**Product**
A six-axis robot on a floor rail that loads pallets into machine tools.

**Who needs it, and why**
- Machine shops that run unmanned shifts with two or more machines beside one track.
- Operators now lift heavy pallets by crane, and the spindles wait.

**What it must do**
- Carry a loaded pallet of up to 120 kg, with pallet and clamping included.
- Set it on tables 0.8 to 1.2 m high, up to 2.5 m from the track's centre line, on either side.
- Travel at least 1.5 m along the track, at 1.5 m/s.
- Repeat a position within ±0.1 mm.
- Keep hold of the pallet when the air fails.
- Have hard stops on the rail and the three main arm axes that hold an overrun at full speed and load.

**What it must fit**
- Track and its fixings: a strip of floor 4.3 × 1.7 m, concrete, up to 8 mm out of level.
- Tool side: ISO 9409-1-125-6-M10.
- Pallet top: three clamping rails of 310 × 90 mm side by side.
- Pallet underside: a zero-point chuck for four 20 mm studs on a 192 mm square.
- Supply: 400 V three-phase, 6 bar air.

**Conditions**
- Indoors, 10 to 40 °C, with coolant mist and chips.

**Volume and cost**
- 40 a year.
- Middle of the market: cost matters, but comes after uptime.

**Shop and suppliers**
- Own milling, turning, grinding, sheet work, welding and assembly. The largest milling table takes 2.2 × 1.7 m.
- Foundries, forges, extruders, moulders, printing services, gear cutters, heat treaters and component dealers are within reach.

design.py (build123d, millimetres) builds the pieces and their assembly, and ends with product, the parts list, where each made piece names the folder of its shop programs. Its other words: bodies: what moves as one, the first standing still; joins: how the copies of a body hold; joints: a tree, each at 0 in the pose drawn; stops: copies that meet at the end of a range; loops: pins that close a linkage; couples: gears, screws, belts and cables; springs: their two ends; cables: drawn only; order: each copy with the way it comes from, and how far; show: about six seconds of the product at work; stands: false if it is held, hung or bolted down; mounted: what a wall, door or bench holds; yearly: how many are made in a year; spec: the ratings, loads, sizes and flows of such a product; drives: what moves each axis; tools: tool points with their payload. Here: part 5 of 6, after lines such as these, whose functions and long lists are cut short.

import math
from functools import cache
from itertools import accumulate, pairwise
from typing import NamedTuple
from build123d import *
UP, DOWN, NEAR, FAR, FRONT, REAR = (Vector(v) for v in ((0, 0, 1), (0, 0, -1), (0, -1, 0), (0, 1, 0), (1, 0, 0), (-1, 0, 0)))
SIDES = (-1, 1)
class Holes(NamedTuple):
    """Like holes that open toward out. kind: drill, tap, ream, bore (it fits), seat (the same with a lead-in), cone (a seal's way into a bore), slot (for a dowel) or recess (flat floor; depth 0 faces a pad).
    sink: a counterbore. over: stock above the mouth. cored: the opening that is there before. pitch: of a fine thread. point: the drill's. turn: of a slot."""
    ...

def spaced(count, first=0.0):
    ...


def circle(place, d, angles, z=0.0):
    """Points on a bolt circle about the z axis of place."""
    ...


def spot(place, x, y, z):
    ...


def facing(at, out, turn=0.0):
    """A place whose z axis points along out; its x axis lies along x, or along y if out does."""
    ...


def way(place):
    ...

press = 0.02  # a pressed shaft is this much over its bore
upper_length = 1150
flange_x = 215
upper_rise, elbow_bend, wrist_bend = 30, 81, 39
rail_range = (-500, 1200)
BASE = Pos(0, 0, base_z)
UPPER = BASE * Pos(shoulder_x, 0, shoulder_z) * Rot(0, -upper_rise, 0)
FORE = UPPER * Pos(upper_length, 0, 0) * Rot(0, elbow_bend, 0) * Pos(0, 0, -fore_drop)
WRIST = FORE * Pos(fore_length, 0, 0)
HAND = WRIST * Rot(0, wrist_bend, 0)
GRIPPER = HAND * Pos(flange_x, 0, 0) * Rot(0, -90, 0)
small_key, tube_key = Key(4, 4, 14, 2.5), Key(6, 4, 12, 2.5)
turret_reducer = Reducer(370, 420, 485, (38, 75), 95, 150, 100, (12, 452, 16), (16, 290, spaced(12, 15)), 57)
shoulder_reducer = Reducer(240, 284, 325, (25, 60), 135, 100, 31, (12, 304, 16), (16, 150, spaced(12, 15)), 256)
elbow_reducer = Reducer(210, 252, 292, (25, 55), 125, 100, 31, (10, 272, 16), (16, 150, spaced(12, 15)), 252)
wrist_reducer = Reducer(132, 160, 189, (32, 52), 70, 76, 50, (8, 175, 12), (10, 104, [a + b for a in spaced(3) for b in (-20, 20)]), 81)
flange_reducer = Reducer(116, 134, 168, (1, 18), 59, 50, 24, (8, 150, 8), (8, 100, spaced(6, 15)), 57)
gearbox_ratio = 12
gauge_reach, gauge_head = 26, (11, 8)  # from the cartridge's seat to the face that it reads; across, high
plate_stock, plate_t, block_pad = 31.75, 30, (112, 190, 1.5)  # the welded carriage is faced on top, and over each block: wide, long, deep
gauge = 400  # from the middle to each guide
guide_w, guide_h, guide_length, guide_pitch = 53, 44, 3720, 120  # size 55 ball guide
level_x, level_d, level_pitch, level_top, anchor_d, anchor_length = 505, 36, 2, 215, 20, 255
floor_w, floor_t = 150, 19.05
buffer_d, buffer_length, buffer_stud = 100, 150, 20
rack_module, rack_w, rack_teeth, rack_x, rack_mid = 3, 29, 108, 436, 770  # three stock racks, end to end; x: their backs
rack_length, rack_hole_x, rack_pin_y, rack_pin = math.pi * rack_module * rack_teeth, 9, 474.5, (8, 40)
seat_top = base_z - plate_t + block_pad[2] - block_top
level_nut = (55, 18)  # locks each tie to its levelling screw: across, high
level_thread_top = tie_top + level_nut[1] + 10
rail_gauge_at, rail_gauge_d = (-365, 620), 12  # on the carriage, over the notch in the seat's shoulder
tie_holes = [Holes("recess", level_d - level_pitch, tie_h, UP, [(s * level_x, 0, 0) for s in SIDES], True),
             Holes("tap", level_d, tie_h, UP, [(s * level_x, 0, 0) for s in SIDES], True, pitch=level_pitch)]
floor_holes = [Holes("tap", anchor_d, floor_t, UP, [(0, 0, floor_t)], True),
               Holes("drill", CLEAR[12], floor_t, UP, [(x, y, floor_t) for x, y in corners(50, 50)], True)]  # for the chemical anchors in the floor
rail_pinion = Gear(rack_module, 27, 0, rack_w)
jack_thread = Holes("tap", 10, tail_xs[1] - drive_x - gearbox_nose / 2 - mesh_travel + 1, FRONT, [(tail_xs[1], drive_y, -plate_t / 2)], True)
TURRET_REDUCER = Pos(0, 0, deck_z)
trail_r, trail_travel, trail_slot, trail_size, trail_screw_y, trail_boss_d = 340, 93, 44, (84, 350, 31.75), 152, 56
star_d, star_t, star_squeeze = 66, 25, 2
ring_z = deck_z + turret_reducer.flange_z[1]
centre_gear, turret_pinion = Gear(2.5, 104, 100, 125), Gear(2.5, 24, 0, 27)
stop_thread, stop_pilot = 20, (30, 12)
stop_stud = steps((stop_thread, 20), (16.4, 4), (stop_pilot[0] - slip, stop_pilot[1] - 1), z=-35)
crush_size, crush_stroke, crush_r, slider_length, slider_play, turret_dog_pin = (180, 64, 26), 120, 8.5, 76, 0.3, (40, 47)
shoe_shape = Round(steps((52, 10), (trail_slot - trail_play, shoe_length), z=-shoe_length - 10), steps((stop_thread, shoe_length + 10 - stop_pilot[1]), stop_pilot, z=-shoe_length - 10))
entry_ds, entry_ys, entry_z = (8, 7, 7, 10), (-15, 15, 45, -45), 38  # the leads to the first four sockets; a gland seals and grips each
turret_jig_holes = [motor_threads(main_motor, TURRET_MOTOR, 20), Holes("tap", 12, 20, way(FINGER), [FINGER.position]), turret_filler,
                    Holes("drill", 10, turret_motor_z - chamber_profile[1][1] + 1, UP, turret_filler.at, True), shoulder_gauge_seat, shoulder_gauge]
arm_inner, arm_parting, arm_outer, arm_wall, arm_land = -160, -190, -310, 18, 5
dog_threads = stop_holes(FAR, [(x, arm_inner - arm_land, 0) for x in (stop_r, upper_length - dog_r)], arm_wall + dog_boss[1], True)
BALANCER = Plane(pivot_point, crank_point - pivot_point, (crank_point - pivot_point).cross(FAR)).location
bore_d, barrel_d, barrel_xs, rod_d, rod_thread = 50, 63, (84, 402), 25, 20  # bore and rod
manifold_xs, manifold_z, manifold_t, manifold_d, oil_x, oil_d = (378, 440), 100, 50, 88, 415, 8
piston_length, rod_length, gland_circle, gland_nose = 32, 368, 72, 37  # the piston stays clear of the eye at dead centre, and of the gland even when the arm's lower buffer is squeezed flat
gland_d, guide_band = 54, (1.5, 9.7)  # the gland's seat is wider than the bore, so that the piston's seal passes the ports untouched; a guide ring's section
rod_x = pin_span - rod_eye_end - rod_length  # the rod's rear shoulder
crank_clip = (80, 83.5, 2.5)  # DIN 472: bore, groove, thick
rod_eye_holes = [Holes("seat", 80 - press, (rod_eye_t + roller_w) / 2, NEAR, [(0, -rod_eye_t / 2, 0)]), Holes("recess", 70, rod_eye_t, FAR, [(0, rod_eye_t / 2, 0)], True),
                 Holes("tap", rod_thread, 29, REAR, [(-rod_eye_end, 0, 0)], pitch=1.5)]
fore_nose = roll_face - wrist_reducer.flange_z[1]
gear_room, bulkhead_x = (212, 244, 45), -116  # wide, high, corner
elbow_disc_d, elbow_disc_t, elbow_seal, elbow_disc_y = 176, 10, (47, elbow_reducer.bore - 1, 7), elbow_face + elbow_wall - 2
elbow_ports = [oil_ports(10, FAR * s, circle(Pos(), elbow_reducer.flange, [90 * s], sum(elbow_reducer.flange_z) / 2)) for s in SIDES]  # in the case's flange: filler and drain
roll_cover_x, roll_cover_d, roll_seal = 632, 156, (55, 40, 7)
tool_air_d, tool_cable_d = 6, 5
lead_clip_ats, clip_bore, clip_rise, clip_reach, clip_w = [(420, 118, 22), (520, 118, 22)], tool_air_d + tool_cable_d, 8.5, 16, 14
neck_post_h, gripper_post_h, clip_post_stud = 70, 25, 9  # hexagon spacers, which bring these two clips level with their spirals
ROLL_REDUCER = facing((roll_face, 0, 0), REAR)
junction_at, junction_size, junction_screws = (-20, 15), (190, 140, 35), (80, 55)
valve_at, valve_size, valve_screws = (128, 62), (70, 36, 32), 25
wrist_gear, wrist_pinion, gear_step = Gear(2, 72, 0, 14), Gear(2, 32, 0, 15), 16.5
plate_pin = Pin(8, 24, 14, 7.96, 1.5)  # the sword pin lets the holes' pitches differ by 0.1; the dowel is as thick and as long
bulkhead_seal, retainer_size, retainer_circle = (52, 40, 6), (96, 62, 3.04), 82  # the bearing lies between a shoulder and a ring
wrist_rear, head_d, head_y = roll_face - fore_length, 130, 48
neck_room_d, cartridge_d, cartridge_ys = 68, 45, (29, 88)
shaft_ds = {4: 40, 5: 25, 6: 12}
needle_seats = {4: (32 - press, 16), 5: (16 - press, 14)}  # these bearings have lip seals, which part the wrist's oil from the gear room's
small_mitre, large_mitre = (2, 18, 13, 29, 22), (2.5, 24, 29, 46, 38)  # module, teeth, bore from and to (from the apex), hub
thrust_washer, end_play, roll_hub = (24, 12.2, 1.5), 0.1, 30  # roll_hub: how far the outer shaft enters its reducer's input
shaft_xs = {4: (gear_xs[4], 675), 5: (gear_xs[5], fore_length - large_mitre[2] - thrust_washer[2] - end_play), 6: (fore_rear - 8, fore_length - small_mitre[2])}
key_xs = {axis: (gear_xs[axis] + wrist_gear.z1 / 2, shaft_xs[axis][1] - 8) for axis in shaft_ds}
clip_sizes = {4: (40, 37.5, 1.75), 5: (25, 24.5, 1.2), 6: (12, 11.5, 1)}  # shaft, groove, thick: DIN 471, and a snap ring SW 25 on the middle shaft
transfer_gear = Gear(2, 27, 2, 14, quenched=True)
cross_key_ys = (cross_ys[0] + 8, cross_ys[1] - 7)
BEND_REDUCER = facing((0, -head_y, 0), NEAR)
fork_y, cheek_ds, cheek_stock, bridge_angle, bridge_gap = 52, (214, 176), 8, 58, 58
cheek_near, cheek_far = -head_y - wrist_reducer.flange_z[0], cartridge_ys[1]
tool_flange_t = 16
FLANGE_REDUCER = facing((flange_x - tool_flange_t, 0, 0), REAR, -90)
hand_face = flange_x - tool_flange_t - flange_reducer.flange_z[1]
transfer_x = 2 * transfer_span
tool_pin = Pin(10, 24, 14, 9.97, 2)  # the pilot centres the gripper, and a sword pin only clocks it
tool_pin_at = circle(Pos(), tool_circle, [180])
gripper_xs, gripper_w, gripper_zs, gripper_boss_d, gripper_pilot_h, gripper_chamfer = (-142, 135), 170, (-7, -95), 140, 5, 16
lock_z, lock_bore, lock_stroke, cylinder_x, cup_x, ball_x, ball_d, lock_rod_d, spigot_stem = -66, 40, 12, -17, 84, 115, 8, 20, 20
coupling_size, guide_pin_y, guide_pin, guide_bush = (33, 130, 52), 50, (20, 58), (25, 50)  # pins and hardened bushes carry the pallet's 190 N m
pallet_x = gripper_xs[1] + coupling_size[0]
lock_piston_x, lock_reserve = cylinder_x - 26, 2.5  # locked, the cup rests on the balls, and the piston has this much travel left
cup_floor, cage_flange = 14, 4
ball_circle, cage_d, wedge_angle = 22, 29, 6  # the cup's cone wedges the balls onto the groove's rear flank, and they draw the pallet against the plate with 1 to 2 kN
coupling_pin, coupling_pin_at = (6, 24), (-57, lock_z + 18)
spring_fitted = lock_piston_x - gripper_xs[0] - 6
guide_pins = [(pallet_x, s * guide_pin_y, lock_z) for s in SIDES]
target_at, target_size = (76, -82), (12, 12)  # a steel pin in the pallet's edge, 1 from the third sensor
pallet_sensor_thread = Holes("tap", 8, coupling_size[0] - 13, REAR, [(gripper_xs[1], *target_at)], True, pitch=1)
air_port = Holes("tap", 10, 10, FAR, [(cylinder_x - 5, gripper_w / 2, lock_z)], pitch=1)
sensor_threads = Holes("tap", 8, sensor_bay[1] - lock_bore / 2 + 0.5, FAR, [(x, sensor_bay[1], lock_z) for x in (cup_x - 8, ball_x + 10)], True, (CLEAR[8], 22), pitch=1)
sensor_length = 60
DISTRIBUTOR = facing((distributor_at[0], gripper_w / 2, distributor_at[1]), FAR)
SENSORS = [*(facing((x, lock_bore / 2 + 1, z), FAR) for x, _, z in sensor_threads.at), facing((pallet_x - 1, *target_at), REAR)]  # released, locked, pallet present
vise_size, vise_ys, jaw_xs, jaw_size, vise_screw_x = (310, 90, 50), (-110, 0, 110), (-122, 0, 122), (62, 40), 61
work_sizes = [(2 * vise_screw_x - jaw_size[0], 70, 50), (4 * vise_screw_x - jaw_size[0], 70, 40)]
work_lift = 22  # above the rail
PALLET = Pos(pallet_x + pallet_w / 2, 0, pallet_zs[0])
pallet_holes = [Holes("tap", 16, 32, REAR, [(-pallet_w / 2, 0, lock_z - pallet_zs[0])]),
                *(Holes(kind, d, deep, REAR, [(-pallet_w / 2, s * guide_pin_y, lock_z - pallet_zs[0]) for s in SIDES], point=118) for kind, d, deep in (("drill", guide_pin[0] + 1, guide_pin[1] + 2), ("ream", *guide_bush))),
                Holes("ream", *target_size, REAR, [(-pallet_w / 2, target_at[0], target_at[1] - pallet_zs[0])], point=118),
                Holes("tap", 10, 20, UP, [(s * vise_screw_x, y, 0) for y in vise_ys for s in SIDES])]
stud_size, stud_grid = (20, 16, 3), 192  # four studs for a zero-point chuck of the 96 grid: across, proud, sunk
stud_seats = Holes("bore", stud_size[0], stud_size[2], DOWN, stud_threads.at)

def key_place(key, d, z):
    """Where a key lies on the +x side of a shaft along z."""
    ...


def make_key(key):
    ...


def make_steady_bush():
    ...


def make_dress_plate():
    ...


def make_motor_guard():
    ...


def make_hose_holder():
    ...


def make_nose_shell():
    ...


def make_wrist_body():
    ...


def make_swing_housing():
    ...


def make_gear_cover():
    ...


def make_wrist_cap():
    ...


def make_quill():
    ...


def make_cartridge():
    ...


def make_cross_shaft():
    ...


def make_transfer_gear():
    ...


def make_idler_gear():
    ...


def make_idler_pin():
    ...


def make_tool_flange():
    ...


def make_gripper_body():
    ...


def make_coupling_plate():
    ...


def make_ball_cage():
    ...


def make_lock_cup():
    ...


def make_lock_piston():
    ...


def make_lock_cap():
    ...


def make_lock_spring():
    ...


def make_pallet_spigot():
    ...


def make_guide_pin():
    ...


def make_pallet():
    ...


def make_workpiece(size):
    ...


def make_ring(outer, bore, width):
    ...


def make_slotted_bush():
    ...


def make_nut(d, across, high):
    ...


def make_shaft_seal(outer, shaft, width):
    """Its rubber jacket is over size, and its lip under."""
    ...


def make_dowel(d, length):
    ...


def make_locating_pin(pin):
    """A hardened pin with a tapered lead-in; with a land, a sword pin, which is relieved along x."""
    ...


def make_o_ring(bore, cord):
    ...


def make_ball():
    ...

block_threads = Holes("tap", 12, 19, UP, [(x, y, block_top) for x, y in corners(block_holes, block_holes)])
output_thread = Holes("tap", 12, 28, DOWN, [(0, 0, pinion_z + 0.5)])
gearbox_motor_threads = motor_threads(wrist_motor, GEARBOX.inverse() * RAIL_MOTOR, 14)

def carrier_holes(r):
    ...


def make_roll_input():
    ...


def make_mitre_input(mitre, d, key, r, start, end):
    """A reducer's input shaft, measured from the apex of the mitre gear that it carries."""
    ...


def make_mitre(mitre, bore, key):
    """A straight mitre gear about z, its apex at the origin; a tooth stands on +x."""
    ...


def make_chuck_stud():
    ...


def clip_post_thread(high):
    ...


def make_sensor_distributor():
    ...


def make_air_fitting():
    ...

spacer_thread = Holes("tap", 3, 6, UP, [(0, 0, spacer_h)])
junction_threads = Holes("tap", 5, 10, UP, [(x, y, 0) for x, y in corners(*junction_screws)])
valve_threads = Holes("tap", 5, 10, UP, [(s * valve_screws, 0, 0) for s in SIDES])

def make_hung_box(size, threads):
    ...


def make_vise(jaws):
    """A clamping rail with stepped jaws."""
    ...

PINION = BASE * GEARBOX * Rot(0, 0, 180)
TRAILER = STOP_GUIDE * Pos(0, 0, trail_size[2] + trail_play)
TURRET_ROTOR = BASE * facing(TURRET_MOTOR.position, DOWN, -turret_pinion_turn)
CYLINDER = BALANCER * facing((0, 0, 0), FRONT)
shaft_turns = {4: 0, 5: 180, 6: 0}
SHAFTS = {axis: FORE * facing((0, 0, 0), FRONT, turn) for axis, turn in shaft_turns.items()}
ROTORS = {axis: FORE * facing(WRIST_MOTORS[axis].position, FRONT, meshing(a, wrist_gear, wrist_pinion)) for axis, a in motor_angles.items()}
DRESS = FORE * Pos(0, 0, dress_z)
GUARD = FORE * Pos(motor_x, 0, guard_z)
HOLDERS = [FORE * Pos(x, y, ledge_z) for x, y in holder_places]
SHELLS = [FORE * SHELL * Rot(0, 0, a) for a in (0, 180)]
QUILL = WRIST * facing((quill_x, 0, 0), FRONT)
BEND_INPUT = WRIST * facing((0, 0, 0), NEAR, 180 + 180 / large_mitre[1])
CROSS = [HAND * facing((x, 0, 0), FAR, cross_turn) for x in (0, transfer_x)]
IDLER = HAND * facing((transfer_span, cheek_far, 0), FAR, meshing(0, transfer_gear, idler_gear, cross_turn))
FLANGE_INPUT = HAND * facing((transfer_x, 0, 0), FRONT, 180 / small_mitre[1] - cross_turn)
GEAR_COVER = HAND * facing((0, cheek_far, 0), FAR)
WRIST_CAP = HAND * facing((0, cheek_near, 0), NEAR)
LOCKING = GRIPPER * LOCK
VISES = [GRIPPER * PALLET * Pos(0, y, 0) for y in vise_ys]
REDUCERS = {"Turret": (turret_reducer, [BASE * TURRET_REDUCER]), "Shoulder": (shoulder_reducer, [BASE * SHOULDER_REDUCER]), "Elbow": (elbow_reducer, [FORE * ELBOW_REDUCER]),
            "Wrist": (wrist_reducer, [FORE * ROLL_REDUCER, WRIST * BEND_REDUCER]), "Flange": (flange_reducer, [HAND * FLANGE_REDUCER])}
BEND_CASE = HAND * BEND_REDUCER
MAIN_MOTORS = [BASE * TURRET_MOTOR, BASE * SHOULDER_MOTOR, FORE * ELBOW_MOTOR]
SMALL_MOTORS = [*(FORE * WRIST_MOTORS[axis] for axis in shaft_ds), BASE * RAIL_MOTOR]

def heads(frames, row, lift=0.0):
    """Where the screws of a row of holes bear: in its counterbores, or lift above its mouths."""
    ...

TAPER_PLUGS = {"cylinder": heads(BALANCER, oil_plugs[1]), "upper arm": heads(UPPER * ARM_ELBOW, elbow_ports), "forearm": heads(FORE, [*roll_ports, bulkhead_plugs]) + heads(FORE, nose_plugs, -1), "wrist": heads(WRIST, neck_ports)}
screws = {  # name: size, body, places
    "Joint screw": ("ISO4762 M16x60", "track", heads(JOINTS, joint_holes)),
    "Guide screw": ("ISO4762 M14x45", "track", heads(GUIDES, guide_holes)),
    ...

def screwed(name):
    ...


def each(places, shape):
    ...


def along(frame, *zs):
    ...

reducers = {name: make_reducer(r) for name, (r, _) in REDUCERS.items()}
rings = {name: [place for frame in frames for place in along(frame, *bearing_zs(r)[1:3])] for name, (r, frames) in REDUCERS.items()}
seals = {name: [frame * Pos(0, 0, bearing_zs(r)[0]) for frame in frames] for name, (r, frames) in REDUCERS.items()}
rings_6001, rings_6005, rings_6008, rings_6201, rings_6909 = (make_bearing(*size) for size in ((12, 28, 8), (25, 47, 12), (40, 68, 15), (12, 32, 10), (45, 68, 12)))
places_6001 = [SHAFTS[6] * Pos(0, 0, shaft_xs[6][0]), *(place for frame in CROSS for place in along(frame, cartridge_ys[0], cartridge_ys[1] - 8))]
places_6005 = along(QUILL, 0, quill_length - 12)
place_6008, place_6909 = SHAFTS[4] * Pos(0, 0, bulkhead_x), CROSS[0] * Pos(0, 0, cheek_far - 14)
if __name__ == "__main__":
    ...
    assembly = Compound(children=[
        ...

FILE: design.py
        *each([frame * key_place(small_key, shaft_ds[6], z) for frame, zs in ((SHAFTS[6], key_xs[6]), *((c, cross_key_ys) for c in CROSS)) for z in zs], make_key(small_key)),  # Small key
        *each(along(SHAFTS[4], shaft_xs[4][0], shaft_xs[4][1] - needle_seats[4][1]), make_ring(32, shaft_ds[5] + 0.07, needle_seats[4][1])),  # Large needle bearing
        *each(along(SHAFTS[5], shaft_xs[5][0], shaft_xs[5][1] - needle_seats[5][1]), make_ring(16, shaft_ds[6] + 0.07, needle_seats[5][1])),  # Small needle bearing
        SHAFTS[5] * Pos(0, 0, sum(shaft_xs[5]) / 2) * make_steady_bush(),  # Steady bush-1
        *each(along(SHAFTS[5], shaft_xs[5][1], shaft_xs[5][0] - thrust_washer[2]), make_ring(*thrust_washer)),  # Thrust washer
        place_6008 * rings_6008[0],  # Roll inner ring-1
        place_6008 * rings_6008[1],  # Roll outer ring-1
        *each(places_6001, rings_6001[0]),  # Small inner ring
        *each(places_6001, rings_6001[1]),  # Small outer ring
        GUARD * make_motor_guard(),  # Motor guard-1
        *screwed("Guard screw"),  # Guard screw
        DRESS * make_dress_plate(),  # Dress plate-1
        *screwed("Dress screw"),  # Dress screw
        DRESS * Pos(*junction_at, 0) * make_hung_box(junction_size, junction_threads),  # Junction box-1
        DRESS * Pos(*valve_at, 0) * make_hung_box(valve_size, valve_threads),  # Lock valve-1
        *screwed("Hanger screw"),  # Hanger screw
        *each(HOLDERS, make_hose_holder()),  # Hose holder
        *screwed("Holder screw"),  # Holder screw
        *each(SHELLS, make_nose_shell()),  # Nose shell
        *screwed("Shell screw"),  # Shell screw
        *each([FORE * ROLL_REDUCER, BEND_CASE], reducers["Wrist"][0]),  # Wrist reducer case
        *each(REDUCERS["Wrist"][1], reducers["Wrist"][1]),  # Wrist reducer carrier
        *each(rings["Wrist"], reducers["Wrist"][2]),  # Wrist reducer bearing
        *each(seals["Wrist"], reducers["Wrist"][3]),  # Wrist reducer seal
        SHAFTS[4] * make_roll_input(),  # Roll input-1
        BEND_INPUT * make_mitre_input(large_mitre, shaft_ds[5], tube_key, wrist_reducer, large_mitre[3], head_y + wrist_reducer.length - 4),  # Bend input-1
        *screwed("Roll case screw"),  # Roll case screw
        *screwed("Roll carrier screw"),  # Roll carrier screw
        *screwed("Bend case screw"),  # Bend case screw
        *screwed("Bend carrier screw"),  # Bend carrier screw
        WRIST * make_wrist_body(),  # Wrist body-1
        QUILL * make_quill(),  # Quill-1
        *each(places_6005, rings_6005[0]),  # Quill inner ring
        *each(places_6005, rings_6005[1]),  # Quill outer ring
        *each([WRIST * facing((0, 0, 0), REAR, shaft_turns[5]), BEND_INPUT], make_mitre(large_mitre, shaft_ds[5], tube_key)),  # Large mitre gear
        *each([WRIST * facing((0, 0, 0), REAR, shaft_turns[6]), *CROSS, FLANGE_INPUT], make_mitre(small_mitre, shaft_ds[6], small_key)),  # Small mitre gear
        *each([frame * Pos(0, 0, cartridge_ys[0]) for frame in CROSS], make_cartridge()),  # Cartridge
        *each(CROSS, make_cross_shaft()),  # Cross shaft
        *each([frame * Pos(0, 0, cheek_far) for frame in CROSS], make_transfer_gear()),  # Transfer gear
        place_6909 * rings_6909[0],  # Cheek inner ring-1
        place_6909 * rings_6909[1],  # Cheek outer ring-1
        CROSS[0] * Pos(0, 0, fork_y + 2) * make_shaft_seal(62, cartridge_d, 7),  # Cheek seal-1
        IDLER * make_idler_pin(),  # Idler pin-1
        IDLER * Pos(0, 0, transfer_gear.z0) * rings_6201[0],  # Idler inner ring-1
        IDLER * Pos(0, 0, transfer_gear.z0) * rings_6201[1],  # Idler outer ring-1
        IDLER * Pos(0, 0, transfer_gear.z0) * make_idler_gear(),  # Idler gear-1
        HAND * make_swing_housing(),  # Swing housing-1
        GEAR_COVER * make_gear_cover(),  # Gear cover-1
        *screwed("Gear cover screw"),  # Gear cover screw
        WRIST_CAP * make_wrist_cap(),  # Wrist cap-1
        *screwed("Cap set screw"),  # Cap set screw
        HAND * FLANGE_REDUCER * reducers["Flange"][0],  # Flange reducer case-1
        HAND * FLANGE_REDUCER * reducers["Flange"][1],  # Flange reducer carrier-1
        *each(rings["Flange"], reducers["Flange"][2]),  # Flange reducer bearing
        *each(seals["Flange"], reducers["Flange"][3]),  # Flange reducer seal
        FLANGE_INPUT * make_mitre_input(small_mitre, shaft_ds[6], small_key, flange_reducer, small_mitre[3], flange_x - tool_flange_t - transfer_x - 4),  # Flange input-1
        *screwed("Flange case screw"),  # Flange case screw
        GRIPPER * make_tool_flange(),  # Tool flange-1
        *screwed("Tool flange screw"),  # Tool flange screw
        GRIPPER * Pos(tool_pin_at[0]) * make_locating_pin(tool_pin),  # Tool pin-1
        GRIPPER * make_gripper_body(),  # Gripper body-1
        *screwed("Gripper screw"),  # Gripper screw
        LOCKING * make_lock_piston(),  # Lock piston-1
        LOCKING * Pos(0, 0, lock_piston_x + 9) * make_o_ring(35, 3),  # Lock piston seal-1
        LOCKING * Pos(0, 0, 21.3) * make_o_ring(16.5, 2),  # Lock rod seal-1
        LOCKING * make_lock_cup(),  # Lock cup-1
        LOCKING * Pos(0, 0, lock_piston_x - spring_fitted) * make_lock_spring(),  # Lock spring-1
        LOCKING * make_lock_cap(),  # Lock cap-1
        *screwed("Lock cap screw"),  # Lock cap screw
        LOCKING * make_ball_cage(),  # Ball cage-1
        *each([LOCKING * Pos(p) for p in circle(Pos(), ball_circle, spaced(4), ball_x)], make_ball()),  # Lock ball
        GRIPPER * make_coupling_plate(),  # Coupling plate-1
        GRIPPER * facing((gripper_xs[1] - coupling_pin[1] / 2, *coupling_pin_at), FRONT) * make_dowel(*coupling_pin),  # Coupling pin-1
        *screwed("Coupling screw"),  # Coupling screw
        *each([GRIPPER * facing(p, FRONT) for p in guide_pins], make_guide_pin()),  # Guide pin
        *each(heads(GRIPPER, air_port), make_air_fitting()),  # Air fitting
        *each([GRIPPER * place for place in SENSORS], make_dowel(8, sensor_length)),  # Proximity sensor
        *each(heads(GRIPPER, sensor_threads, sensor_threads.sink[1]) + heads(GRIPPER, pallet_sensor_thread), make_nut(8, 13, 4)),  # Sensor nut

        GRIPPER * DISTRIBUTOR * make_sensor_distributor(),  # Sensor distributor-1
        *screwed("Distributor screw"),  # Distributor screw
        GRIPPER * PALLET * make_pallet(),  # Pallet-1
        LOCKING * make_pallet_spigot(),  # Pallet spigot-1
        GRIPPER * facing(guide_pins[0], FRONT) * make_ring(guide_bush[0] + press, guide_pin[0], guide_bush[1]),  # Guide bush-1
        GRIPPER * facing(guide_pins[1], FRONT) * make_slotted_bush(),  # Slotted bush-1
        GRIPPER * facing((pallet_x, *target_at), FRONT) * make_dowel(*target_size),  # Sensor target-1
        *each(heads(GRIPPER * PALLET, stud_seats, -stud_size[2]), make_chuck_stud()),  # Chuck stud
        *each(VISES[:2], make_vise(jaw_xs)),  # Double vise
        VISES[2] * make_vise(jaw_xs[::2]),  # Single vise-1
        *each([frame * facing((x, 1 - vise_size[1] / 2, vise_size[2] + 14), NEAR) for frame in VISES[:2] for x in jaw_xs], make_dowel(16, 5)),  # Jaw bolt
        *screwed("Vise screw"),  # Vise screw
        *each([frame * Pos(s * vise_screw_x, 0, vise_size[2] + work_lift) for frame in VISES[:2] for s in SIDES], make_workpiece(work_sizes[0])),  # Short blank
        VISES[2] * Pos(0, 0, vise_size[2] + work_lift) * make_workpiece(work_sizes[1]),  # Long blank-1
    ])


# The product

WHITE, BLACK, DARK, ANODISED = "#e9eaec paint", "#202123 paint", "#4a4b4d paint", "#26272a anodised"
S235, S355, DC01, C45, ALLOY, GEAR_STEEL = "mild steel S235", "structural steel S355", "steel DC01", "steel C45", "alloy steel 42CrMo4", "case-hardening steel 16MnCr5"
IRON, BRONZE, A356, AL6061, AL7075 = "ductile iron", "phosphor bronze", "aluminium A356", "aluminium 6061-T6", "aluminium 7075-T6"
made = {  # name: material, finish
    "Tie": (S235, BLACK), "Outrigger": (S235, BLACK), "Beam": (S355, WHITE), "Guide seat": (S355, WHITE), "End plate": (S355, WHITE), "Trough wall": ("aluminium 6063-T6", "aluminium"),
    "Floor plate": (S235, "zinc steel"), "Carriage plate": (S235, WHITE), "Front apron": (S235, WHITE), "Rear apron": (S235, WHITE), "Side skirt": (S235, WHITE), "Corner cover": (DC01, WHITE),
    "Base": (IRON, BLACK), "Zero bracket": (S235, WHITE), "Connection box": (S235, BLACK), "Box cover": (S235, "#3c3d3f paint"),
    "Turret": (IRON, WHITE), "Cable tube": (S355, "steel"), "Zero finger": (C45, WHITE), "Turret pinion": (ALLOY, "steel"),
    "Resolver box": (AL6061, BLACK), "Resolver lid": ("aluminium 5052-H32", BLACK), "Resolver board": ("FR4", "green"),
    "Upper arm": (IRON, WHITE), "Stop dog": (ALLOY, "blackened steel"), "Crank pin": (ALLOY, "steel"), "Pin cap": (DC01, BLACK), "Pivot pin": (ALLOY, "steel"), "Pivot washer": (C45, "blackened steel"),
    "Cylinder eye": (S355, BLACK), "Eye cover": (AL6061, ANODISED), "Barrel": (S355, BLACK), "Manifold": (S355, BLACK), "Gland": ("cast iron", BLACK), "Piston": ("cast iron", "steel"),
    "Piston rod": (ALLOY, "chrome"), "Rod eye": (ALLOY, BLACK),
    "Forearm": (A356, WHITE), "Motor plate": (AL6061, WHITE), "Motor guard": (S235, WHITE), "Dress plate": (S235, WHITE), "Hose holder": (AL6061, "#444547 paint"), "Nose shell": ("PA12", WHITE),
    **{f"{axis} {kind}": (ALLOY, "steel") for axis in ("Roll", "Bend", "Flange") for kind in ("pinion", "gear")},
    "Roll shaft": (ALLOY, "steel"), "Bend shaft": (GEAR_STEEL, "steel"), "Flange shaft": (GEAR_STEEL, "steel"), "Cross shaft": (ALLOY, "steel"),
    "Wrist body": (IRON, WHITE), "Quill": (C45, "steel"), "Cartridge": (C45, "steel"), "Transfer gear": (GEAR_STEEL, "steel"), "Idler gear": (GEAR_STEEL, "steel"), "Idler pin": (ALLOY, "steel"),
    "Swing housing": (A356, WHITE), "Gear cover": (AL6061, WHITE), "Wrist cap": (AL6061, WHITE), "Tool flange": (ALLOY, "blackened steel"),
    "Gripper body": (AL7075, ANODISED), "Coupling plate": (ALLOY, "blackened steel"), "Ball cage": (ALLOY, "steel"), "Lock cup": (GEAR_STEEL, "steel"), "Lock piston": (C45, "steel"),
    "Lock cap": (AL6061, "aluminium"), "Lock spring": ("spring steel", "steel"), "Pallet": (AL7075, "aluminium"), "Pallet spigot": (ALLOY, "steel"),
    "Guide pin": (ALLOY, "steel"), "Buffer post": (ALLOY, "blackened steel"), "Steady bush": (BRONZE, "bronze"), "Pinion guard": (S235, WHITE),
    "Striker": (S235, WHITE), "Pinion washer": (C45, "blackened steel"), "Box side": (S235, BLACK), "Box gasket": ("rubber EPDM", "black rubber"),
    "Stop guide": (S355, WHITE), "Stop shoe": (ALLOY, "blackened steel"), "Turret dog": (ALLOY, "blackened steel"), "Harness tube": (S235, WHITE), "Harness flange": (S235, WHITE),
    "Crank spacer": (C45, "blackened steel"), "Elbow disc": (C45, "blackened steel"), "Roll cover": (AL6061, "aluminium"), "Bearing retainer": (S235, "zinc steel"), "Short guide seat": (S355, WHITE),
    "Short beam": (S355, WHITE), "Joint flange": (S355, WHITE), "Joint shim": (DC01, "zinc steel"), "Zero post": (S235, WHITE), "Dog housing": (S355, WHITE), "Resolver gasket": ("rubber NBR", "black rubber"),
    "Harness bracket": (S235, BLACK),
}


def threads(row, male=False):
    return [{"male": male, "d": row.d, "pitch": row.lead, "from": list(p), "to": list(Vector(p) - row.out * row.depth)} for p in row.at]


def stud(d, z0, z1, pitch=0, male=True):
    return threads(Holes("tap", d, z1 - z0, UP, [(0, 0, z1)], pitch=pitch), male)


def bought(name, finish, grams, thread=None, material="steel"):
    return {"bought": name, "finish": finish, "material": material, "grams": grams, **({"threads": thread} if thread else {})}


def motor_unit(size, name, grams):
    parts = (("housing", DARK), ("rotor", "steel"), ("stator", "copper"), ("brake", "blackened steel"), ("resolver", "brass"), ("bearing", "steel"), ("power plug", BLACK), ("signal plug", BLACK))
    return {f"{size} motor {part}": bought(name, finish, g) for (part, finish), g in zip(parts, grams)}


def reducer_unit(size, finish, grams, inputs):
    r = REDUCERS[size][0]
    name = f"cycloidal reducer {r.flange} mm, {r.ratio}:1, with main bearings and seals"
    thread = None if r is wrist_reducer else threads(carrier_holes(r))
    ports = sum(map(threads, elbow_ports), []) if r is elbow_reducer else None
    return {f"{size} reducer case": bought(name, finish, grams[0], ports), f"{size} reducer carrier": bought(name, "steel", grams[1], thread), f"{size} reducer bearing": bought(name, "chrome", grams[2]),
            f"{size} reducer seal": bought(name, "brown rubber", grams[3], material="rubber FKM"), **{piece: bought(name, "steel", g) for piece, g in inputs.items()}}


def bearing_unit(size, name, grams=0):
    return {f"{size} {ring} ring": bought(name, "steel", grams * share) if grams else {"bought": name} for ring, share in (("inner", 0.3), ("outer", 0.7))}


GUIDE, RACK_SET, GEARBOX_UNIT, VISE = "ball guide size 55", "ground rack set module 3, racks 29 x 29 x 1017.88 and pinion", "right-angle planetary gearbox 12:1, with slotted foot", "clamping rail 310 x 90"
pieces = {
    **{name: {"folder": name.lower().replace(" ", "_"), "material": material, "finish": finish} for name, (material, finish) in made.items()},
    **{name: {"bought": size} for name, (size, _, _) in screws.items()},
    **motor_unit("Main", "AC servo motor 400 V 6 kW, 28 N m at stall, to 4500 rpm, with 24 V brake, resolver and swivel connectors", (9500, 6600, 7000, 2200, 300, 250, 450, 130)),
    **motor_unit("Small", "AC servo motor 400 V 3.5 kW, 12 N m at stall, to 4500 rpm, with 24 V brake, resolver and swivel connectors", (3400, 2100, 2500, 1000, 200, 120, 180, 130)),
    **reducer_unit("Turret", BLACK, (30000, 62000, 2700, 60), {"Centre gear": 10000}),
    **reducer_unit("Shoulder", WHITE, (22000, 31000, 1200, 40), {"Shoulder input": 1900}),
    **reducer_unit("Elbow", WHITE, (17000, 23000, 900, 35), {"Elbow input": 1950}),
    **reducer_unit("Wrist", WHITE, (3300, 5200, 350, 20), {"Roll input": 800, "Bend input": 1000}),
    **reducer_unit("Flange", WHITE, (2000, 3900, 180, 18), {"Flange input": 220}),
    **bearing_unit("Small", "BEARING 6001"), **bearing_unit("Quill", "BEARING 6005"), **bearing_unit("Idler", "BEARING 6201"),
    **bearing_unit("Roll", "ball bearing 6008-2RS", 190), **bearing_unit("Cheek", "ball bearing 6909", 130),
    **bearing_unit("Pivot", "sealed spherical roller bearing BS2-2210-2RS", 720), **bearing_unit("Crank", "sealed spherical roller bearing BS2-2208-2RS", 600),
    "Large needle bearing": bought("sealed needle bearing HK2516-2RS", "steel", 27), "Small needle bearing": bought("sealed needle bearing HK1214-2RS", "steel", 7),
    "Guide rail": bought(GUIDE, "#dfe1e3 steel", 56000), "Guide block": bought(GUIDE, "steel", 4200, threads(block_threads)),
    "Guide strip": {**bought(GUIDE, "#dfe1e3 steel", 420), "flexible": True},
    "Rack": bought(RACK_SET, "steel", 5900), "Rail pinion": bought(RACK_SET, "steel", 1350), "Rack pin": {"bought": "ISO2338 {}x{}".format(*rack_pin)},
    "Gearbox": bought(GEARBOX_UNIT, "aluminium", 9000, threads(gearbox_motor_threads)), "Gearbox output": bought(GEARBOX_UNIT, "steel", 2200, threads(output_thread)), "Gearbox input": bought(GEARBOX_UNIT, "steel", 480),
    "Levelling screw": bought("hollow levelling screw M36x2", "zinc steel", 1500, stud(level_d, floor_t, level_thread_top, level_pitch)),
    "Levelling nut": bought("thin nut ISO 8675 M36x2", "zinc steel", 220, stud(level_d, 0, level_nut[1], level_pitch, False)), "Joint nut": {"bought": "ISO4032 M16"},
    "Anchor": {"bought": f"ROD M{anchor_d}x{anchor_length}"}, "Anchor nut": {"bought": f"ISO4032 M{anchor_d}"}, "Foot washer": {"bought": "ISO7089 M24"}, "Trough nut": {"bought": "ISO4032 M10"}, "Jack nut": {"bought": "ISO4032 M10"},
    "Foot pin": bought("round locating pin 20 x 60, hardened", "steel", 145), "Sword pin": bought("diamond locating pin 20 x 60, hardened", "steel", 100),
    "Plate sword pin": bought("diamond locating pin 8 x 24, hardened", "steel", 7.5), "Tool pin": bought("diamond locating pin 10 x 24, hardened", "steel", 12),
    "Rail buffer": bought("cellular polyurethane buffer 100 x 150, M12, 2100 J, 48 kN", "#e6e4dc rubber", 940, stud(12, -buffer_stud, 0), "TPU"),
    "Crush block": bought("energy absorber of pre-crushed aluminium honeycomb {} x {} x {}, 45 MPa".format(*crush_size), "aluminium", 236, material="aluminium"),
    "Arm buffer": bought("polyurethane sleeve 50 x 29 x 29, 92 Shore A", "black rubber", 45, material="rubber PU"),
    "Blanking plug": bought("ribbed blanking plug 9", "#e9eaec rubber", 0.6, material="rubber NBR"), "Earth lug": bought("ring lug M8, 6 mm2, with toothed washer", "zinc steel", 5, material="copper"),
    "Oil way plug": bought("taper plug DIN 906 M10x1", "zinc steel", 3, stud(10, -8, 0, 1)), "Thrust washer": bought("PTFE-faced thrust washer 12 x 24 x 1.5", "steel", 4),
    "Tube seal": bought("radial shaft seal 75x100x10", "brown rubber", 45, material="rubber FKM"), "Turret grommet": bought("cable grommet 120", "black rubber", 70, material="rubber NBR"),
    **{name: bought("radial shaft seal {1}x{0}x{2}".format(*size), "brown rubber", grams, material="rubber FKM")
       for name, size, grams in (("Elbow seal", elbow_seal, 10), ("Roll seal", roll_seal, 12), ("Bulkhead seal", bulkhead_seal, 9))},
    **{name: {**bought(f"{kind} {d} x {t}", "blackened steel", grams), "flexible": t < 1.5} for name, kind, (d, _, t), grams in (
        ("Roll circlip", "circlip DIN 471", clip_sizes[4], 6), ("Bend circlip", "snap ring SW", clip_sizes[5], 1), ("Flange circlip", "circlip DIN 471", clip_sizes[6], 0.5), ("Crank circlip", "circlip DIN 472", crank_clip, 26))},
    "Coupling pin": {"bought": "ISO2338 {}x{}".format(*coupling_pin)}, "Plate pin": {"bought": f"ISO2338 {plate_pin.d}x{plate_pin.length}"}, "Sensor target": {"bought": "ISO2338 {}x{}".format(*target_size)}, "Sensor nut": {"bought": "ISO4035 M8x1"},
    "Gauge cartridge": bought("zeroing gauge cartridge M8x1", WHITE, 14, stud(8, 4 - gauge_reach, 0, 1)), "Rail gauge": bought("zeroing gauge cartridge M12, long", WHITE, 90, stud(rail_gauge_d, -plate_t, 0)),
    "Guide bush": bought("hardened guide bush 20 F7 x 25 x 50", "steel", 68), "Slotted bush": bought("hardened slotted locating bush 20 F7 x 25 x 50", "steel", 64),
    "Chuck stud": bought("zero-point clamping stud 20, M10, hardened", "steel", 45, stud(10, -15, 0)),
    "Cable star": bought(f"slit cable star {star_d} x {star_t}, strain relief for five leads", "black rubber", 80, material="rubber NBR"),
    "Saddle clip": bought(f"two-hole saddle clip {star_d - star_squeeze} x {star_t}", "zinc steel", 80),
    **{name: bought(f"hexagon spacer M6x{high}, male and female", "zinc steel", grams, stud(6, -clip_post_stud, 0) + threads(clip_post_thread(high)))
       for name, high, grams in (("Neck post", neck_post_h, 47), ("Gripper post", gripper_post_h, 16))},
    "Sensor distributor": bought("passive sensor distributor, 3 ports M8 to one 5-pin plug, 24 V, IP67", BLACK, 50, material="aluminium"),
    "Lead clip": bought(f"cushioned P-clip DIN 3016, {clip_bore - 1} mm", "zinc steel", 7), "Grease nipple": bought("flush grease nipple DIN 3405 M6", "zinc steel", 2, stud(6, -6, 0)),
    "Pressure gauge": bought("pressure gauge 40 mm, 250 bar, M10x1", BLACK, 100, stud(10, -8, 0, 1), "brass"),
    "Test coupling": bought("test coupling M16x2 with check valve and cap, 630 bar, M10x1", "zinc steel", 70, stud(10, -8, 0, 1)), "Burst disc": bought("burst plug 250 bar, taper thread DIN 158 M10x1", "zinc steel", 3, stud(10, -8, 0, 1)),
    **{name: bought(size, "#2f6fa8 rubber", grams, material="rubber PU") for name, size, grams in (("Rod seal", "U-cup rod seal 25 x 33 x 6.3, 400 bar", 2.5), ("Rod wiper", "wiper 25 x 33 x 4", 1.6),
                                                                                                     ("Piston seal", "piston seal with energiser 50 x 39 x 4.2, 400 bar", 3.7))},
    **{name: {**bought(f"split guide strip {size} x 9.7", "#3a3a3a plastic", grams, material="POM"), "flexible": True} for name, size, grams in (("Rod guide", "25 x 28", 2), ("Piston guide", "50 x 47", 3))},
    "Oil plug": bought("screw plug DIN 910 M14x1.5", WHITE, 25, stud(14, -12, 0, 1.5)),
    "Motor connector": bought("heavy connector size 24B, 690 V, 70 A power contacts, with hood and lever", BLACK, 900, material="aluminium"),
    "Data connector": bought("round connector M23, 17 pins", BLACK, 80, material="brass"),
    "Board spacer": bought("hexagon spacer M3x10, male and female", "brass", 2, stud(3, -6, 0) + threads(spacer_thread), "brass"),
    **{f"{name} gland": bought(f"cable gland M16x1.5, IP68, with O-ring and a seal for {entry_ds[k]} mm", "chrome", 22, stud(16, -8, 0, 1.5), "brass") for name, k in (("Data", 0), ("Lead", 1), ("Trunk", 3))},
    "Tube bush": bought("end bush for tube 60 x 3", "black rubber", 14, material="rubber NBR"),
    "Arm grommet": bought("cable grommet 90", "black rubber", 90, material="rubber NBR"),
    "Accumulator": bought("diaphragm accumulator 0.75 l, 330 bar, M18x1.5 with its seal", BLACK, 4000, stud(18, -12, 0, 1.5)),
    "Bellows": bought("disc bellows of NBR-coated fabric 46 / 100, 25 to 300 long, cuffs 88 and 38, with two gauze vents", "black rubber", 150, material="rubber NBR"),
    "Bellows clip": bought("hose clip 42", "stainless steel", 8), "Gland clip": bought("hose clip 92", "stainless steel", 16),
    "Bore seal": {"bought": f"ORING {gland_d - 5}x3"}, "Piston O-ring": {"bought": "ORING 17x2"}, "Lock piston seal": {"bought": "ORING 35x3"}, "Lock rod seal": {"bought": "ORING 16.5x2"},
    "Cheek seal": bought("radial shaft seal 45x62x7", "brown rubber", 15, material="rubber FKM"),
    "Tube key": bought("parallel key DIN 6885-3 6x4x12", "steel", 2), "Small key": bought("parallel key DIN 6885 4x4x14", "steel", 1.6),
    "Large mitre gear": bought("mitre gear module 2.5, 24 teeth, hardened", "steel", 230), "Small mitre gear": bought("mitre gear module 2, 18 teeth, hardened", "steel", 60),
    "Junction box": bought("junction box 190 x 140 with terminals and glands, 500 V", DARK, 900, threads(junction_threads), "aluminium"),
    "Lock valve": bought("3/2 solenoid valve 24 V 2 W", DARK, 160, threads(valve_threads), "aluminium"),
    "Air fitting": bought(f"push-in fitting M10x1, {tool_air_d} mm", "chrome", 15, stud(10, -7, 0, 1), "brass"),
    "Proximity sensor": bought("inductive proximity sensor M8x1, 24 V", "chrome", 20, stud(8, 0, sensor_length, 1), "brass"), "Lock ball": {"bought": f"BALL {ball_d}"},
    "Double vise": bought(VISE, "#3f4448 paint", 14000), "Jaw bolt": bought(VISE, "chrome", 8), "Single vise": bought(VISE + ", two jaws", "#3f4448 paint", 13000),
}
stop_male = stud(stop_thread, stop_stud[0][1], stop_stud[1][1])
for name, planned in {"Zero finger": stud(12, -18, -3), "Turret": threads(turret_jig_holes[1]), "Stop dog": stop_male, "Buffer post": stop_male,
                      "Stop shoe": stud(stop_thread, shoe_shape.inside[0][1], -stop_pilot[1], male=False), "Upper arm": threads(dog_threads),
                      "Piston": stud(rod_thread, 0, piston_length - 4, 1.5, False), "Piston rod": stud(rod_thread, -30, -4, 1.5) + stud(rod_thread, rod_length + 4, rod_length + 26, 1.5),
                      "Rod eye": threads(rod_eye_holes[2]), "Lock piston": stud(10, cup_x + 3, cup_x + cup_floor), "Lock cup": stud(10, cup_x, cup_x + cup_floor, male=False),
                      "Pallet spigot": stud(16, pallet_x + 4, pallet_x + 28), "Pallet": threads(pallet_holes[0]), "Floor plate": threads(floor_holes[0]),
                      "Gripper body": threads(sensor_threads), "Coupling plate": threads(pallet_sensor_thread), "Carriage plate": threads(jack_thread), "Tie": threads(tie_holes[1])}.items():
    pieces[name]["threads"] = planned
for name, size in zip(("Short blank", "Long blank"), work_sizes):
    pieces[name] = {**bought("sawn steel blank {} x {} x {}".format(*size), "#8a8884 steel", round(7.85e-3 * math.prod(size))), "prop": True}
for name in ("Eye cover screw", "Pin cap screw", "Gland screw", "Connector screw", "Lock cap screw", "Holder screw"):
    pieces[name]["finish"] = "blackened steel"


def copies(name, *numbers):
    return [f"{name}-{n}" for n in numbers or range(1, len(screws[name][2]) + 1)]


def one(*names):
    return [f"{name}-1" for name in names]


def first(name, count):
    return copies(name, *range(1, count + 1))


def stator(size, n):
    """What stands still in a motor."""
    return [f"{size} motor {part}-{n}" for part in ("housing", "stator", "brake", "resolver", "power plug", "signal plug")] + copies(f"{size} motor bearing", 2 * n - 1, 2 * n)


def motor(size, n):
    return [*stator(size, n), f"{size} motor rotor-{n}"]


def case(size, n=1):
    """A reducer's case, with what it holds."""
    return [f"{size} reducer case-{n}", f"{size} reducer seal-{n}", *copies(f"{size} reducer bearing", 2 * n - 1, 2 * n)]


def reducer(size, inside, n=1):
    return [*case(size, n), f"{size} reducer carrier-{n}", f"{inside}-1"]


def bearing(size, n=1):
    return [f"{size} inner ring-{n}", f"{size} outer ring-{n}"]


blanking = [copies("Blanking plug", *range(a + 1, b + 1)) for a, b in pairwise(accumulate((6, 2, 2, 3, 3, 4), initial=0))]  # turret; the forearm's near and far side, top and bottom; upper arm
tapers = {body: copies("Oil way plug", *range(a + 1, b + 1)) for body, (a, b) in zip(TAPER_PLUGS, pairwise(accumulate(map(len, TAPER_PLUGS.values()), initial=0)))}
bodies = {
    "track": [],
    "carriage": [*one("Carriage plate", "Front apron", "Rear apron", "Pinion guard", "Gearbox", "Base", "Earth lug", "Zero bracket", "Zero post", "Connection box", "Box cover", "Motor connector", "Data connector", "Turret reducer carrier", "Tube seal"),
                 *first("Guide block", 4), *first("Side skirt", 2), *first("Corner cover", 4), *one("Foot pin", "Sword pin", "Jack nut"), *first("Foot washer", 8), *stator("Small", 4),
                 *one("Rail gauge", "Box gasket", "Stop guide", "Harness bracket", "Cable star", "Saddle clip"), *first("Striker", 4), *first("Box side", 2), "Oil plug-5", "Gauge cartridge-6"],
    "trailing stop": ["Stop shoe-1", "Buffer post-5", "Arm buffer-5"],
    "rail pinion": one("Gearbox output", "Rail pinion", "Pinion washer"), "rail rotor": ["Gearbox input-1", "Small motor rotor-4"],
    "turret": [*one("Turret", "Cable tube", "Zero finger", "Resolver box", "Resolver board", "Resolver gasket", "Turret grommet", "Resolver lid", "Shoulder reducer carrier", "Pivot pin", "Pivot washer", "Pivot inner ring"),
               *case("Turret"), *stator("Main", 1), *stator("Main", 2), *first("Board spacer", 4), *first("Buffer post", 2), *first("Arm buffer", 2), *copies("Oil plug", 1, 2, 4), *blanking[0],
               *one("Turret dog", "Dog housing", "Gauge cartridge", "Trunk gland", "Data gland"), *first("Lead gland", 2), *first("Crush block", 2), "Cable star-2"],
    "centre gear": one("Centre gear"), "turret rotor": one("Turret pinion", "Main motor rotor"), "shoulder rotor": ["Shoulder input-1", "Main motor rotor-2"],
    "upper arm": [*one("Upper arm", "Crank pin", "Pin cap", "Crank inner ring", "Crank spacer", "Arm grommet", "Harness flange", "Harness tube", "Tube bush"), *case("Shoulder"), *case("Elbow"), *first("Stop dog", 2), *blanking[5]],
    "cylinder": [*one("Cylinder eye", "Pivot outer ring", "Eye cover", "Barrel", "Manifold", "Gland", "Bore seal", "Rod seal", "Rod wiper", "Gland clip", "Burst disc", "Pressure gauge", "Test coupling", "Grease nipple"),
                 *first("Accumulator", 2), *first("Rod guide", 2)],
    "piston": [*one("Piston rod", "Piston", "Rod eye", "Crank outer ring", "Crank circlip", "Bellows", "Piston seal", "Piston guide", "Piston O-ring", "Bellows clip"), "Grease nipple-2"],
    "forearm": [*one("Forearm", "Elbow reducer carrier", "Motor plate", "Roll outer ring", "Small outer ring", "Motor guard", "Dress plate", "Junction box", "Lock valve"), *stator("Main", 3),
                *stator("Small", 1), *stator("Small", 2), *stator("Small", 3), *case("Wrist"), *copies("Buffer post", 3, 4), *copies("Arm buffer", 3, 4), *first("Hose holder", 2), *first("Nose shell", 2),
                *one("Elbow disc", "Elbow seal", "Roll cover", "Roll seal", "Bulkhead seal", "Bearing retainer", "Plate pin", "Plate sword pin"), *first("Lead clip", 2), *copies("Oil plug", 6, 7),
                "Harness tube-2", "Tube bush-2", "Gauge cartridge-2", *sum(blanking[1:5], [])],
    "elbow rotor": ["Elbow input-1", "Main motor rotor-3"],
    "roll shaft": [*one("Roll shaft", "Roll input", "Roll gear", "Roll inner ring", "Roll circlip"), *first("Tube key", 2), *first("Large needle bearing", 2)], "roll rotor": one("Roll pinion", "Small motor rotor"),
    "wrist": [*one("Wrist body", "Quill", "Cartridge", "Cheek inner ring", "Neck post"), *first("Wrist reducer carrier", 2), *first("Quill outer ring", 2), *copies("Small outer ring", 2, 3), "Gauge cartridge-3", "Lead clip-3"],
    "bend input": ["Bend input-1", "Large mitre gear-2"],
    "bend shaft": [*one("Bend shaft", "Bend gear", "Large mitre gear", "Steady bush"), *first("Thrust washer", 2), *copies("Tube key", 3, 4), *first("Small needle bearing", 2), *first("Quill inner ring", 2), *first("Bend circlip", 2)],
    "bend rotor": ["Bend pinion-1", "Small motor rotor-2"],
    "hand": [*one("Swing housing", "Gear cover", "Wrist cap", "Cheek outer ring", "Cheek seal", "Idler pin", "Idler inner ring"), "Cartridge-2", "Oil plug-3", *case("Wrist", 2), *case("Flange"), *copies("Small outer ring", 4, 5),
             *copies("Gauge cartridge", 4, 5), "Lead clip-4"],
    "flange input": ["Flange input-1", "Small mitre gear-4"],
    "front cross shaft": ["Cross shaft-2", "Small mitre gear-3", "Transfer gear-2", *copies("Small key", 5, 6), *copies("Small inner ring", 4, 5)],
    "idler": one("Idler gear", "Idler outer ring"),
    "rear cross shaft": ["Cross shaft-1", "Small mitre gear-2", "Transfer gear-1", *copies("Small key", 3, 4), *copies("Small inner ring", 2, 3)],
    "flange shaft": [*one("Flange shaft", "Flange gear", "Small mitre gear", "Small inner ring", "Flange circlip"), *first("Small key", 2)], "flange rotor": ["Flange pinion-1", "Small motor rotor-3"],
    "gripper": [*one("Tool flange", "Flange reducer carrier", "Tool pin", "Gripper body", "Lock spring", "Lock cap", "Ball cage", "Coupling plate", "Coupling pin", "Air fitting", "Pallet", "Pallet spigot", "Single vise", "Long blank"),
                *first("Lock ball", 4), *first("Guide pin", 2), *first("Proximity sensor", 3), *first("Double vise", 2), *first("Jaw bolt", 6), *first("Short blank", 4),
                *first("Sensor nut", 3), *first("Chuck stud", 4), *one("Guide bush", "Slotted bush", "Sensor target", "Gripper post", "Sensor distributor"), "Lead clip-5"],
    "lock": one("Lock piston", "Lock piston seal", "Lock rod seal", "Lock cup"),
}
for name, (_, body, _) in screws.items():
    bodies[body] += copies(name)
for body, plugs in tapers.items():
    bodies[body] += plugs


def joined(how, *pairs):
    """Pairs of copies; a name without a number is its first copy."""
    named = lambda name: name if name[-1].isdigit() else name + "-1"
    return [[named(a), named(b), how] for a, b in pairs]


def half_frame(n):
    """The near (1) or far (2) half of the track's frame: its beams, their flanges and seats, its ties, their outriggers, and its end plate."""
    return ([f"Beam-{3 - n}", f"Short beam-{n}"], copies("Joint flange", 5 - 2 * n, 2 * n), [f"Guide seat-{3 - n}", f"Short guide seat-{n}"],
            copies("Tie", 2 * n - 1, 2 * n), copies("Outrigger", 2 * n - 1, 2 * n), f"End plate-{n}")


def frame_welds(n):
    beams, flanges, seats, ties, outriggers, plate = half_frame(n)
    return [*zip(beams, flanges), *zip(beams, seats), *zip(ties, outriggers), *((piece, beam) for piece in (*ties, plate) for beam in beams)]


joins = [
    *joined("weld", *frame_welds(1), *frame_welds(2), ("Zero bracket", "Zero post"),
            *(("Carriage plate", piece) for piece in ("Front apron", "Rear apron", "Pinion guard", *first("Side skirt", 2), *first("Striker", 4))), ("Cylinder eye", "Barrel"), ("Manifold", "Barrel"),
            *(("Connection box", side) for side in first("Box side", 2)), ("Connection box", "Harness bracket"), ("Harness flange", "Harness tube"), ("Dress plate", "Harness tube-2")),  # MAG fillets
    *joined("press", ("Foot pin", "Carriage plate"), ("Sword pin", "Carriage plate"), ("Rail pinion", "Gearbox output"), ("Cable tube", "Turret"), ("Tube seal", "Turret reducer carrier"),
            *zip(first("Arm buffer", 5), first("Buffer post", 5)), *zip(first("Rack pin", 6), ["Guide seat-2"] * 3 + ["Short guide seat-2"] * 3), ("Plate pin", "Forearm"), ("Plate sword pin", "Forearm"),
            ("Elbow seal", "Elbow disc"), ("Roll seal", "Roll cover"), ("Bulkhead seal", "Forearm"), ("Sensor target", "Pallet"), *zip(first("Tube bush", 2), first("Harness tube", 2)),
            ("Guide bush", "Pallet"), ("Slotted bush", "Pallet"), ("Cable star-2", "Cable tube"),
            *((plug, casting) for casting, plugs in zip(("Turret", *["Forearm"] * 4, "Upper arm"), blanking) for plug in plugs),
            ("Turret pinion", "Main motor rotor"), ("Pivot pin", "Turret"), ("Pivot inner ring", "Pivot pin"),
            ("Pivot outer ring", "Cylinder eye"), ("Crank outer ring", "Rod eye"),
            *((f"{axis} pinion", f"Small motor rotor-{n}") for n, axis in enumerate(("Roll", "Bend", "Flange"), 1)), *((f"{axis} gear", f"{axis} shaft") for axis in ("Roll", "Bend", "Flange")),
            ("Roll inner ring", "Roll shaft"), ("Roll outer ring", "Forearm"), ("Small inner ring", "Flange shaft"),
            *((ring, "Roll shaft") for ring in first("Large needle bearing", 2)), *((ring, "Bend shaft") for ring in (*first("Small needle bearing", 2), *first("Quill inner ring", 2), "Large mitre gear")),
            ("Quill", "Wrist body"), ("Cartridge", "Wrist body"), ("Cartridge-2", "Swing housing"),
            *((f"Small inner ring-{n}", f"Cross shaft-{n // 2}") for n in range(2, 6)),
            *((f"Transfer gear-{n}", f"Cross shaft-{n}") for n in (1, 2)), *zip(first("Small mitre gear", 4), ("Flange shaft", *first("Cross shaft", 2), "Flange input")), ("Large mitre gear-2", "Bend input"),
            ("Cheek inner ring", "Cartridge"), ("Cheek seal", "Swing housing"), ("Idler pin", "Swing housing"), ("Idler inner ring", "Idler pin"), ("Idler outer ring", "Idler gear"),
            ("Tool pin", "Gripper body"), ("Coupling pin", "Gripper body"), ("Ball cage", "Coupling plate"), *((pin, "Coupling plate") for pin in first("Guide pin", 2))),
    # Gears are keyed, and a bearing or shoulder behind each mitre gear takes its thrust. Pinions are shrunk on at 150 C, where their bores are larger than the shafts, so that no pressing force goes through a motor
    *joined("press", ("Gearbox input", "Small motor rotor-4"), ("Shoulder input", "Main motor rotor-2"), ("Elbow input", "Main motor rotor-3"),
            ("Roll input", "Roll shaft")),  # keyed sliding hubs, so that a motor comes off by its four screws
    *joined("glue", ("Steady bush", "Bend shaft"), ("Roll cover", "Forearm"), ("Cheek outer ring", "Swing housing"), *((ring, "Quill") for ring in first("Quill outer ring", 2)),
            *((f"Small outer ring-{n}", f"Cartridge-{n // 2}") for n in range(2, 6))),  # retaining compound
    *joined("snap", ("Turret grommet", "Turret"), ("Arm grommet", "Upper arm"), ("Crank circlip", "Rod eye"),
            ("Roll circlip", "Roll shaft"), ("Bend circlip", "Bend shaft"), ("Bend circlip-2", "Bend shaft"), ("Flange circlip", "Flange shaft")),
    *joined("clamp", ("Bellows clip", "Bellows")), *joined("press", ("Bellows", "Rod eye")),  # a clip clamps each cuff, the rear one on the gland
    *joined("clamp", ("Saddle clip", "Cable star")),
    *joined("rests", ("Long blank", "Single vise"), *((f"Short blank-{n}", f"Double vise-{(n + 1) // 2}") for n in range(1, 5))),  # the jaws clamp them
]


def toward(frame, direction):
    return list(spot(frame, *direction) - frame.position)


def joint(name, on, moves, frame, axis=UP, span=None, kind="hinge"):
    return {"name": name, "type": kind, "on": on, "moves": moves, "at": list(frame.position), "axis": toward(frame, axis), **({"range": list(span)} if span else {})}


def spins(body, on, frame, axis=UP):
    return joint(body, on, body, frame, axis)

joints = [
    joint("rail", "track", "carriage", Pos(gauge, 0, seat_top + guide_h), FAR, rail_range, "slide"),
    joint("turret", "carriage", "turret", BASE * TURRET_REDUCER, UP, (90 - 185, 90 + 185)),
    joint("shoulder", "turret", "upper arm", UPPER * Pos(0, arm_inner, 0), FAR, (upper_rise - 140, upper_rise - 5)),
    joint("elbow", "upper arm", "forearm", UPPER * Pos(upper_length, arm_inner, 0), FAR, (-120 - elbow_bend, 155 - elbow_bend)),
    joint("roll", "forearm", "wrist", FORE * Pos(fore_nose, 0, 0), FRONT, (-350, 350)),
    joint("bend", "wrist", "hand", WRIST, FAR, (-122 - wrist_bend, 122 - wrist_bend)),
    joint("flange", "hand", "gripper", HAND * Pos(hand_face, 0, 0), FRONT, (-350, 350)),
    joint("lock", "gripper", "lock", LOCKING, DOWN, (0, lock_stroke), "slide"),
    joint("trailing stop", "carriage", "trailing stop", TRAILER, FAR, (-trail_travel, trail_travel), "slide"),
    spins("cylinder", "turret", BALANCER, FAR),
    joint("piston", "cylinder", "piston", CYLINDER * Pos(0, 0, rod_x), UP, (barrel_xs[0] + piston_length - rod_x, manifold_xs[1] - gland_nose - rod_x), "slide"),
    spins("rail pinion", "carriage", PINION), spins("rail rotor", "carriage", SMALL_MOTORS[3]),
    spins("centre gear", "turret", BASE * Pos(0, 0, ring_z)), spins("turret rotor", "turret", TURRET_ROTOR, DOWN),
    spins("shoulder rotor", "turret", MAIN_MOTORS[1], DOWN), spins("elbow rotor", "forearm", MAIN_MOTORS[2], DOWN),
    spins("roll shaft", "forearm", FORE * Pos(bulkhead_x + 12, 0, 0), FRONT), spins("roll rotor", "forearm", ROTORS[4]),
    spins("bend input", "hand", WRIST * BEND_REDUCER, DOWN), spins("bend shaft", "forearm", QUILL), spins("bend rotor", "forearm", ROTORS[5]),
    spins("flange input", "hand", HAND * Pos(hand_face, 0, 0), FRONT), spins("front cross shaft", "hand", CROSS[1] * Pos(0, 0, fork_y)), spins("idler", "hand", IDLER),
    spins("rear cross shaft", "hand", CROSS[0] * Pos(0, 0, fork_y)), spins("flange shaft", "forearm", QUILL), spins("flange rotor", "forearm", ROTORS[6]),
]


def couple(follows, drive, ratio, a, b, unit=False):
    return {"follows": follows, "drive": drive, "ratio": ratio, "between": joined("", (a, b))[0][:2], **({"unit": True} if unit else {})}


spur = -wrist_gear.teeth / wrist_pinion.teeth
# The bend shaft also turns with roll, and the flange shaft with roll and bend, one for one; each couple gives only the share of its own axis
couples = [
    couple("rail pinion", "rail", 360 / (math.pi * rack_module * rail_pinion.teeth), "Rail pinion", "Rack-2"), couple("rail rotor", "rail pinion", gearbox_ratio, "Gearbox input", "Gearbox output", True),
    couple("centre gear", "turret", turret_reducer.ratio, "Centre gear", "Turret reducer carrier", True),
    couple("turret rotor", "centre gear", -centre_gear.teeth / turret_pinion.teeth, "Turret pinion", "Centre gear"),
    couple("shoulder rotor", "shoulder", -shoulder_reducer.ratio, "Shoulder input", "Shoulder reducer case", True), couple("elbow rotor", "elbow", elbow_reducer.ratio, "Elbow input", "Elbow reducer case", True),
    couple("roll shaft", "roll", wrist_reducer.ratio, "Roll input", "Wrist reducer carrier", True), couple("roll rotor", "roll shaft", spur, "Roll pinion", "Roll gear"),
    couple("bend input", "bend", -wrist_reducer.ratio - 1, "Bend input", "Wrist reducer carrier-2", True),
    couple("bend shaft", "bend input", -wrist_reducer.ratio / (wrist_reducer.ratio + 1), "Large mitre gear", "Large mitre gear-2"),
    couple("bend rotor", "bend shaft", spur, "Bend pinion", "Bend gear"),
    couple("flange input", "flange", flange_reducer.ratio, "Flange input", "Flange reducer carrier", True), couple("front cross shaft", "flange input", -1, "Small mitre gear-3", "Small mitre gear-4"),
    couple("idler", "front cross shaft", -1, "Idler gear", "Transfer gear-2"), couple("rear cross shaft", "idler", -1, "Transfer gear", "Idler gear"),
    couple("flange shaft", "rear cross shaft", 1, "Small mitre gear", "Small mitre gear-2"), couple("flange rotor", "flange shaft", spur, "Flange pinion", "Flange gear"),
]


def drive(axis, size, n, rated, peak, speed, **more):
    return {"joint": axis, "by": [f"{size} motor stator-{n}", f"{size} motor rotor-{n}"], "rated": rated, "peak": peak, "speed": speed, "brake": True, **more}


# Torques are the reducers' ratings, which lie under what motor and ratio give; the rail's force is the motor's.
# The balancer takes 5 kN m of the shoulder's load. Motor 6 turns with roll as well as with bend
drives = [drive("rail", "Small", 4, 3200, 8000, 1500), drive("turret", "Main", 1, 3900, 9800, 105), drive("shoulder", "Main", 2, 4900, 12200, 101), drive("elbow", "Main", 3, 3700, 9300, 107),
          drive("roll", "Small", 1, 780, 1960, 136), drive("bend", "Small", 2, 780, 1960, 129, **{"with": "roll"}), drive("flange", "Small", 3, 410, 1030, 206, **{"with": "bend"}),
          {"joint": "lock", "by": ["Gripper body-1", "Lock piston-1"], "rated": 560, "peak": 560, "speed": 100}]  # 6 bar on the ring of the piston, against the spring


def put(names, frame=Pos(), side=UP, travel=100, **more):
    names = [names] if isinstance(names, str) else names
    return {"put": [n if n[-1].isdigit() or n[0] == "@" else n + "-1" for n in names], "from": toward(frame, side), "travel": travel, **more}


def start(*names):
    return {"put": put(names)["put"]}


def moved(names, frame, *moves):
    """A way in that bends: the moves from its place outward."""
    return {"put": put(names)["put"], "path": [toward(frame, move) for move in moves]}


def tighten(*names):
    """One step for each direction in which screws of a set go in."""
    found = {}
    for name in names:
        size, _, places = screws[name]
        for copy, place in zip(copies(name), places):
            found.setdefault((name, *(round(v, 3) for v in way(place))), (place, int(size.split("x")[1]), []))[2].append(copy)
    return [put(group, place, UP, length + 2) for place, length, group in found.values()]


def screw_in(names, places):
    return [put(name, place, UP, 30) for name, place in zip(names, places)]


def aside(name, /, *steps_aside, **way_in):
    """A group that is built aside, and its way in."""
    return [{"group": name, "steps": list(steps_aside)}, put("@" + name, **way_in)]


def cross_set(n):
    """The rear cartridge has the cheek's bearing pressed on at the bench, and carries it into the swing housing."""
    frame = CROSS[n - 1]
    return aside(f"cross set {n}", start(f"Cartridge-{n}"), *[put(bearing("Cheek"), frame, DOWN, 70)] * (n == 1), put(bearing("Small", 2 * n), frame, DOWN, 12), put(bearing("Small", 2 * n + 1), frame, UP, 12), put(f"Cross shaft-{n}", frame, UP, 100),
                 put(copies("Small key", 2 * n + 1, 2 * n + 2), frame, FRONT, 30), put(f"Small mitre gear-{n + 1}", frame, DOWN, 20), frame=frame, travel=100)


def motor_set(name, size, n, pinion, frame):
    return aside(name, start(*motor(size, n)), put(pinion, frame, UP, 60), frame=frame, side=DOWN, travel=100)


def frame_set(n):
    (beams, flanges, seats, ties, outriggers, plate), outward = half_frame(n), FAR * SIDES[n - 1]
    feet = [step for k in range(4 * n - 3, 4 * n + 1) for step in aside(f"foot {k}", start(f"Levelling screw-{k}"), put(f"Levelling nut-{k}", side=DOWN, travel=125), travel=120)]
    return aside(f"half frame {n}", start(beams[0]), put(ties, side=DOWN), put(beams[1]), put(flanges, side=-outward, travel=20), put(seats),
                 put(outriggers, side=FRONT), put(plate, side=outward), *feet, travel=260)
